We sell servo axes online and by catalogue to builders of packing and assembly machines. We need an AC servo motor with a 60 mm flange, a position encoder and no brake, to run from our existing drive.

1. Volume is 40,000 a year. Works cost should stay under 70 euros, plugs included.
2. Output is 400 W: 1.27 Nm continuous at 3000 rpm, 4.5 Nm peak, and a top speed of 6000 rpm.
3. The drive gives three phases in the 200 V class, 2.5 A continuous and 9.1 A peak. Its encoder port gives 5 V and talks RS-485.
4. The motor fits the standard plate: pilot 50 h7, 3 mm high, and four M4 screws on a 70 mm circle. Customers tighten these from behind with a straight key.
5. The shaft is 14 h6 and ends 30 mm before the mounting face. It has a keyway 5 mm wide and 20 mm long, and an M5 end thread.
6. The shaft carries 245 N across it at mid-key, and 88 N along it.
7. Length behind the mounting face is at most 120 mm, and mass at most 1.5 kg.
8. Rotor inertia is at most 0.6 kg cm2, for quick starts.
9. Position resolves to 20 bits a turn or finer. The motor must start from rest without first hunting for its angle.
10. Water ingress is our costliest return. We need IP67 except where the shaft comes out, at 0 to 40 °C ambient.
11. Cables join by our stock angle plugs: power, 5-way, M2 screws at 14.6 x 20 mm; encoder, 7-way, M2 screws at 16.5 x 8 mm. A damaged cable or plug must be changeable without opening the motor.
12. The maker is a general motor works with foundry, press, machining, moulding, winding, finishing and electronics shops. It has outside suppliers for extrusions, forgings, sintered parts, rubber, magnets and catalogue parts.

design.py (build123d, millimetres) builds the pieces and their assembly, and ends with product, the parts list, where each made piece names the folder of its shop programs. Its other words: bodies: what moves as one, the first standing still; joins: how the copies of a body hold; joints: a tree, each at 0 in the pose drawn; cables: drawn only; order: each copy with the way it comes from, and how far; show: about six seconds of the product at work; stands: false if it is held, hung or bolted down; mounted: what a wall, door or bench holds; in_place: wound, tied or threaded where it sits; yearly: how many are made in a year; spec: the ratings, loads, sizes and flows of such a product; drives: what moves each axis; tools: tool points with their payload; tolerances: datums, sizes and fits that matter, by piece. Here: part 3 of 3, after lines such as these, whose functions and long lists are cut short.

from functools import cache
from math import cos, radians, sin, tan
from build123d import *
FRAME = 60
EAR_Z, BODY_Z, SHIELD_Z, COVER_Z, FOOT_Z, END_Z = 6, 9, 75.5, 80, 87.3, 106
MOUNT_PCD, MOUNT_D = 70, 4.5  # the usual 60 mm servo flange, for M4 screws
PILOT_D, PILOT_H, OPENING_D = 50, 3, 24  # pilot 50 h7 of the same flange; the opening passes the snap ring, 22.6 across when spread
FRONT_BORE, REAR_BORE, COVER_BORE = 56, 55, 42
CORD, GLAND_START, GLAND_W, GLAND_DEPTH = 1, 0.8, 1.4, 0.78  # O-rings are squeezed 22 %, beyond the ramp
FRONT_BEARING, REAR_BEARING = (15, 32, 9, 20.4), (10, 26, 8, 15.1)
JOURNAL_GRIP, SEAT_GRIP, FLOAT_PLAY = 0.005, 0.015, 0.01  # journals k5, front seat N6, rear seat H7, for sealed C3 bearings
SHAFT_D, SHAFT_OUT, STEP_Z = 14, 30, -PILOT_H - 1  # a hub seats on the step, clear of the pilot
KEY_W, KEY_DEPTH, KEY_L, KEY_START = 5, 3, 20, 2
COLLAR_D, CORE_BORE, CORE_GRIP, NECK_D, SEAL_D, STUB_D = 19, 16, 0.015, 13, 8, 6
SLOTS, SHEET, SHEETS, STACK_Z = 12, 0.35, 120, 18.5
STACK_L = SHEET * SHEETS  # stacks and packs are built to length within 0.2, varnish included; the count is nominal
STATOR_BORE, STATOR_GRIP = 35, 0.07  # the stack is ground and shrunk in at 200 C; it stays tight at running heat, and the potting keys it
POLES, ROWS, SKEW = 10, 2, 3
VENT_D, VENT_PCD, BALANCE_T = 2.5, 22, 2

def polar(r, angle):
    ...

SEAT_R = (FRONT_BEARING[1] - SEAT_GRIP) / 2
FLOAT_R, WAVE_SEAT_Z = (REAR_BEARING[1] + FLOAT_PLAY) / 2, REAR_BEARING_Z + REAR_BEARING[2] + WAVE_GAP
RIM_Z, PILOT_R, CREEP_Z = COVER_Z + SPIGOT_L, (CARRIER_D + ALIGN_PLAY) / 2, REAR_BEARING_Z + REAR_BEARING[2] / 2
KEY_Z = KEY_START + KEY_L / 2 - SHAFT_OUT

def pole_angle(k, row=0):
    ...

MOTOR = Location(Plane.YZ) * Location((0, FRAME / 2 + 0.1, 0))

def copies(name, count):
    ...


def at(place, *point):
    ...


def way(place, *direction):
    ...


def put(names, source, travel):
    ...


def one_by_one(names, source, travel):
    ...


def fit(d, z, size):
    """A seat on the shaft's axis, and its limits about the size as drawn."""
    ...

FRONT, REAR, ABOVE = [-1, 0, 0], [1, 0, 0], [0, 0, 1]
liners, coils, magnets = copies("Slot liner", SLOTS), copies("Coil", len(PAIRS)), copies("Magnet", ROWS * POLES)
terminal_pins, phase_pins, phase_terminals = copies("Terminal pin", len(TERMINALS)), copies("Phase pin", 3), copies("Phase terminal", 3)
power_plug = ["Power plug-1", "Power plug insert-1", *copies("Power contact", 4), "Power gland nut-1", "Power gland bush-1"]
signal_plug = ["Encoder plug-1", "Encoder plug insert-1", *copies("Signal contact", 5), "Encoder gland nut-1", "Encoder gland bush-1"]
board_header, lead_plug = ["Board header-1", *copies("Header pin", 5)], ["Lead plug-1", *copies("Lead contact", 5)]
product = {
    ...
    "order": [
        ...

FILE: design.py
        {"group": "rotor", "steps": [
            {"put": ["Shaft-1"]},
            *one_by_one(["Balance ring-1", "@front pack", "@rear pack", "Balance ring-2"], REAR, 80),
            *[put(magnet, way(MOTOR, *polar(1, pole_angle(k, k // POLES)), 0), 10) for k, magnet in enumerate(magnets)],
            put("Magnet sleeve-1", REAR, 80),
            put(["Rear bearing inner ring-1", "Rear bearing outer ring-1"], REAR, 25)]},
        {"group": "front end", "steps": [
            {"put": ["Front flange-1"]},
            put(["Front bearing inner ring-1", "Front bearing outer ring-1"], REAR, 20),
            put("Bearing keeper-1", REAR, 10),
            put(copies("Keeper screw", 4), REAR, 15),
            put("Flange O-ring-1", REAR, 10),
            put("Dowel-1", REAR, 15),
            put("@rotor", REAR, 50),
            put("Snap ring-1", FRONT, 35)]},
        {"group": "rear end", "steps": [
            {"put": ["Rear shield-1"]},
            put("Shield O-ring-1", FRONT, 10),
            put("Wave washer-1", FRONT, 15),
            put("Bearing O-ring-1", FRONT, 15),
            put("Dowel-2", REAR, 15)]},
        {"group": "earth contact", "steps": [{"put": ["Earth lug-1"]}, put("Earth pin-1", [0, 1, 0], 5)]},
        {"group": "encoder board", "steps": [
            {"put": ["Encoder board-1"]},
            put(copies("Photodiode array", 2), FRONT, 5),
            put(board_header, REAR, 5)]},
        {"group": "code wheel", "steps": [
            {"put": ["Disc hub-1"]},
            put("Code disc-1", REAR, 5)]},
        {"group": "power plug", "steps": [{"put": power_plug}, put("Power cable-1", FRONT, 20)]},
        {"group": "encoder plug", "steps": [{"put": signal_plug}, put("Encoder cable-1", [0, 1, 0], 15)]},
        {"group": "cover", "steps": [{"put": ["Encoder cover-1"]}, put(["Encoder socket-1", *copies("Signal pin", 5)], ABOVE, 15)]},
        {"put": ["Stator body-1"]},
        put("@wound stator", FRONT, 65),  # into the heated body
        put("@earth contact", ABOVE, 15),
        put("Toothed washer-1", ABOVE, 10),
        put("Earth screw-1", ABOVE, 15),
        put(["Power socket-1", *phase_pins], ABOVE, 25),  # its pins run into the forks' flares, and are soldered by a straight iron from the open end
        {"put": ["Potting-1"], "in_place": "poured"},
        put("@front end", FRONT, 90),
        put("@rear end", REAR, 25),
        put(copies("Tie screw", 4), REAR, 80),
        put("Board carrier-1", REAR, 15),
        put(copies("Carrier screw", 2), REAR, 20),
        put("@code wheel", REAR, 15),
        put("Hub set screw-1", ABOVE, 30),
        put("@encoder board", REAR, 10),
        put(copies("Board screw", 2), REAR, 15),  # the motor is then spun, and the encoder's offset and gains are stored
        put("Cover O-ring-1", REAR, 25),
        put(lead_plug, REAR, 10),
        put("@cover", REAR, 30),
        put(copies("Cover screw", 4), REAR, 35),
        put("Encoder gasket-1", ABOVE, 10),
        put("@encoder plug", ABOVE, 15),
        put(copies("Encoder plug screw", 4), ABOVE, 20),
        put("Power gasket-1", ABOVE, 10),
        put("@power plug", ABOVE, 15),
        put(copies("Power plug screw", 4), ABOVE, 30),
        put("Port plug-1", REAR, 10),
        put("Label-1", [0, -1, 0], 10),
        put("Label-2", [0, 1, 0], 10),
        put("Hot sign-1", [0, -1, 0], 10),
        put("Hot sign-2", [0, 1, 0], 10),
    ],

    "show": [{"move": {"shaft": 90}, "seconds": 0.8}, {"move": {"shaft": -90}, "seconds": 1}, {"move": {"shaft": 1080}, "seconds": 2.6, "steady": True},
             {"move": {"shaft": 720}, "seconds": 1.6}],
    "tolerances": {
        "Shaft": {"features": [fit(SHAFT_D, KEY_Z + KEY_L / 2 + 1, "h6"), fit(CORE_BORE + CORE_GRIP, STACK_Z - BALANCE_T / 2, "js5"),
                               fit(FRONT_BEARING[0] + JOURNAL_GRIP, FRONT_BEARING[2] / 2, [-0.004, 0.004]),  # 15 k5
                               fit(REAR_BEARING[0] + JOURNAL_GRIP, CREEP_Z, [-0.004, 0.002])]},  # 10 k5
        "Front flange": {"features": [fit(PILOT_D, -PILOT_H / 2, "h7"), fit(2 * SEAT_R, FRONT_BEARING[2] / 2, [-0.013, 0.003])]},  # 32 N6
        "Rear shield": {"features": [fit(2 * FLOAT_R, CREEP_Z + side * 2 * GLAND_W, [-0.01, 0.011]) for side in (-1, 1)]},  # 26 H7
        "Stator body": {"features": [fit(FRONT_BORE, STACK_Z + STACK_L / 2, [0, 0.013])]},  # 56 H5: a wider fit would strain the body in winter storage
        "Stator lamination": {"features": [fit(FRONT_BORE + STATOR_GRIP, SHEET / 2, "h5")]},  # on the bonded stack
        "Rotor lamination": {"features": [fit(CORE_BORE, SHEET / 2, [-0.045, 0.01])]},  # shrinks as the punch wears
    },
    "stands": False,
    "mounted": ["Front flange-1"],
    "spec": {
        "grams": 1300, "size": [SHAFT_OUT + END_Z, FRAME, None], "volts": 200, "watts": 400, "ip": 67,  # IP67 leaves out the shaft opening
        "mates": [["Front flange-1", f"PCD {MOUNT_PCD}"], ["Shaft-1", "M5"]],
        "loads": [{"on": "Shaft-1", "newtons": 245, "way": [0, 0, -1], "at": at(MOTOR, 0, 0, KEY_Z)}, {"on": "Shaft-1", "newtons": 88, "way": REAR},
                  {"joint": "shaft", "newton_metres": 4.5}],
    },
}
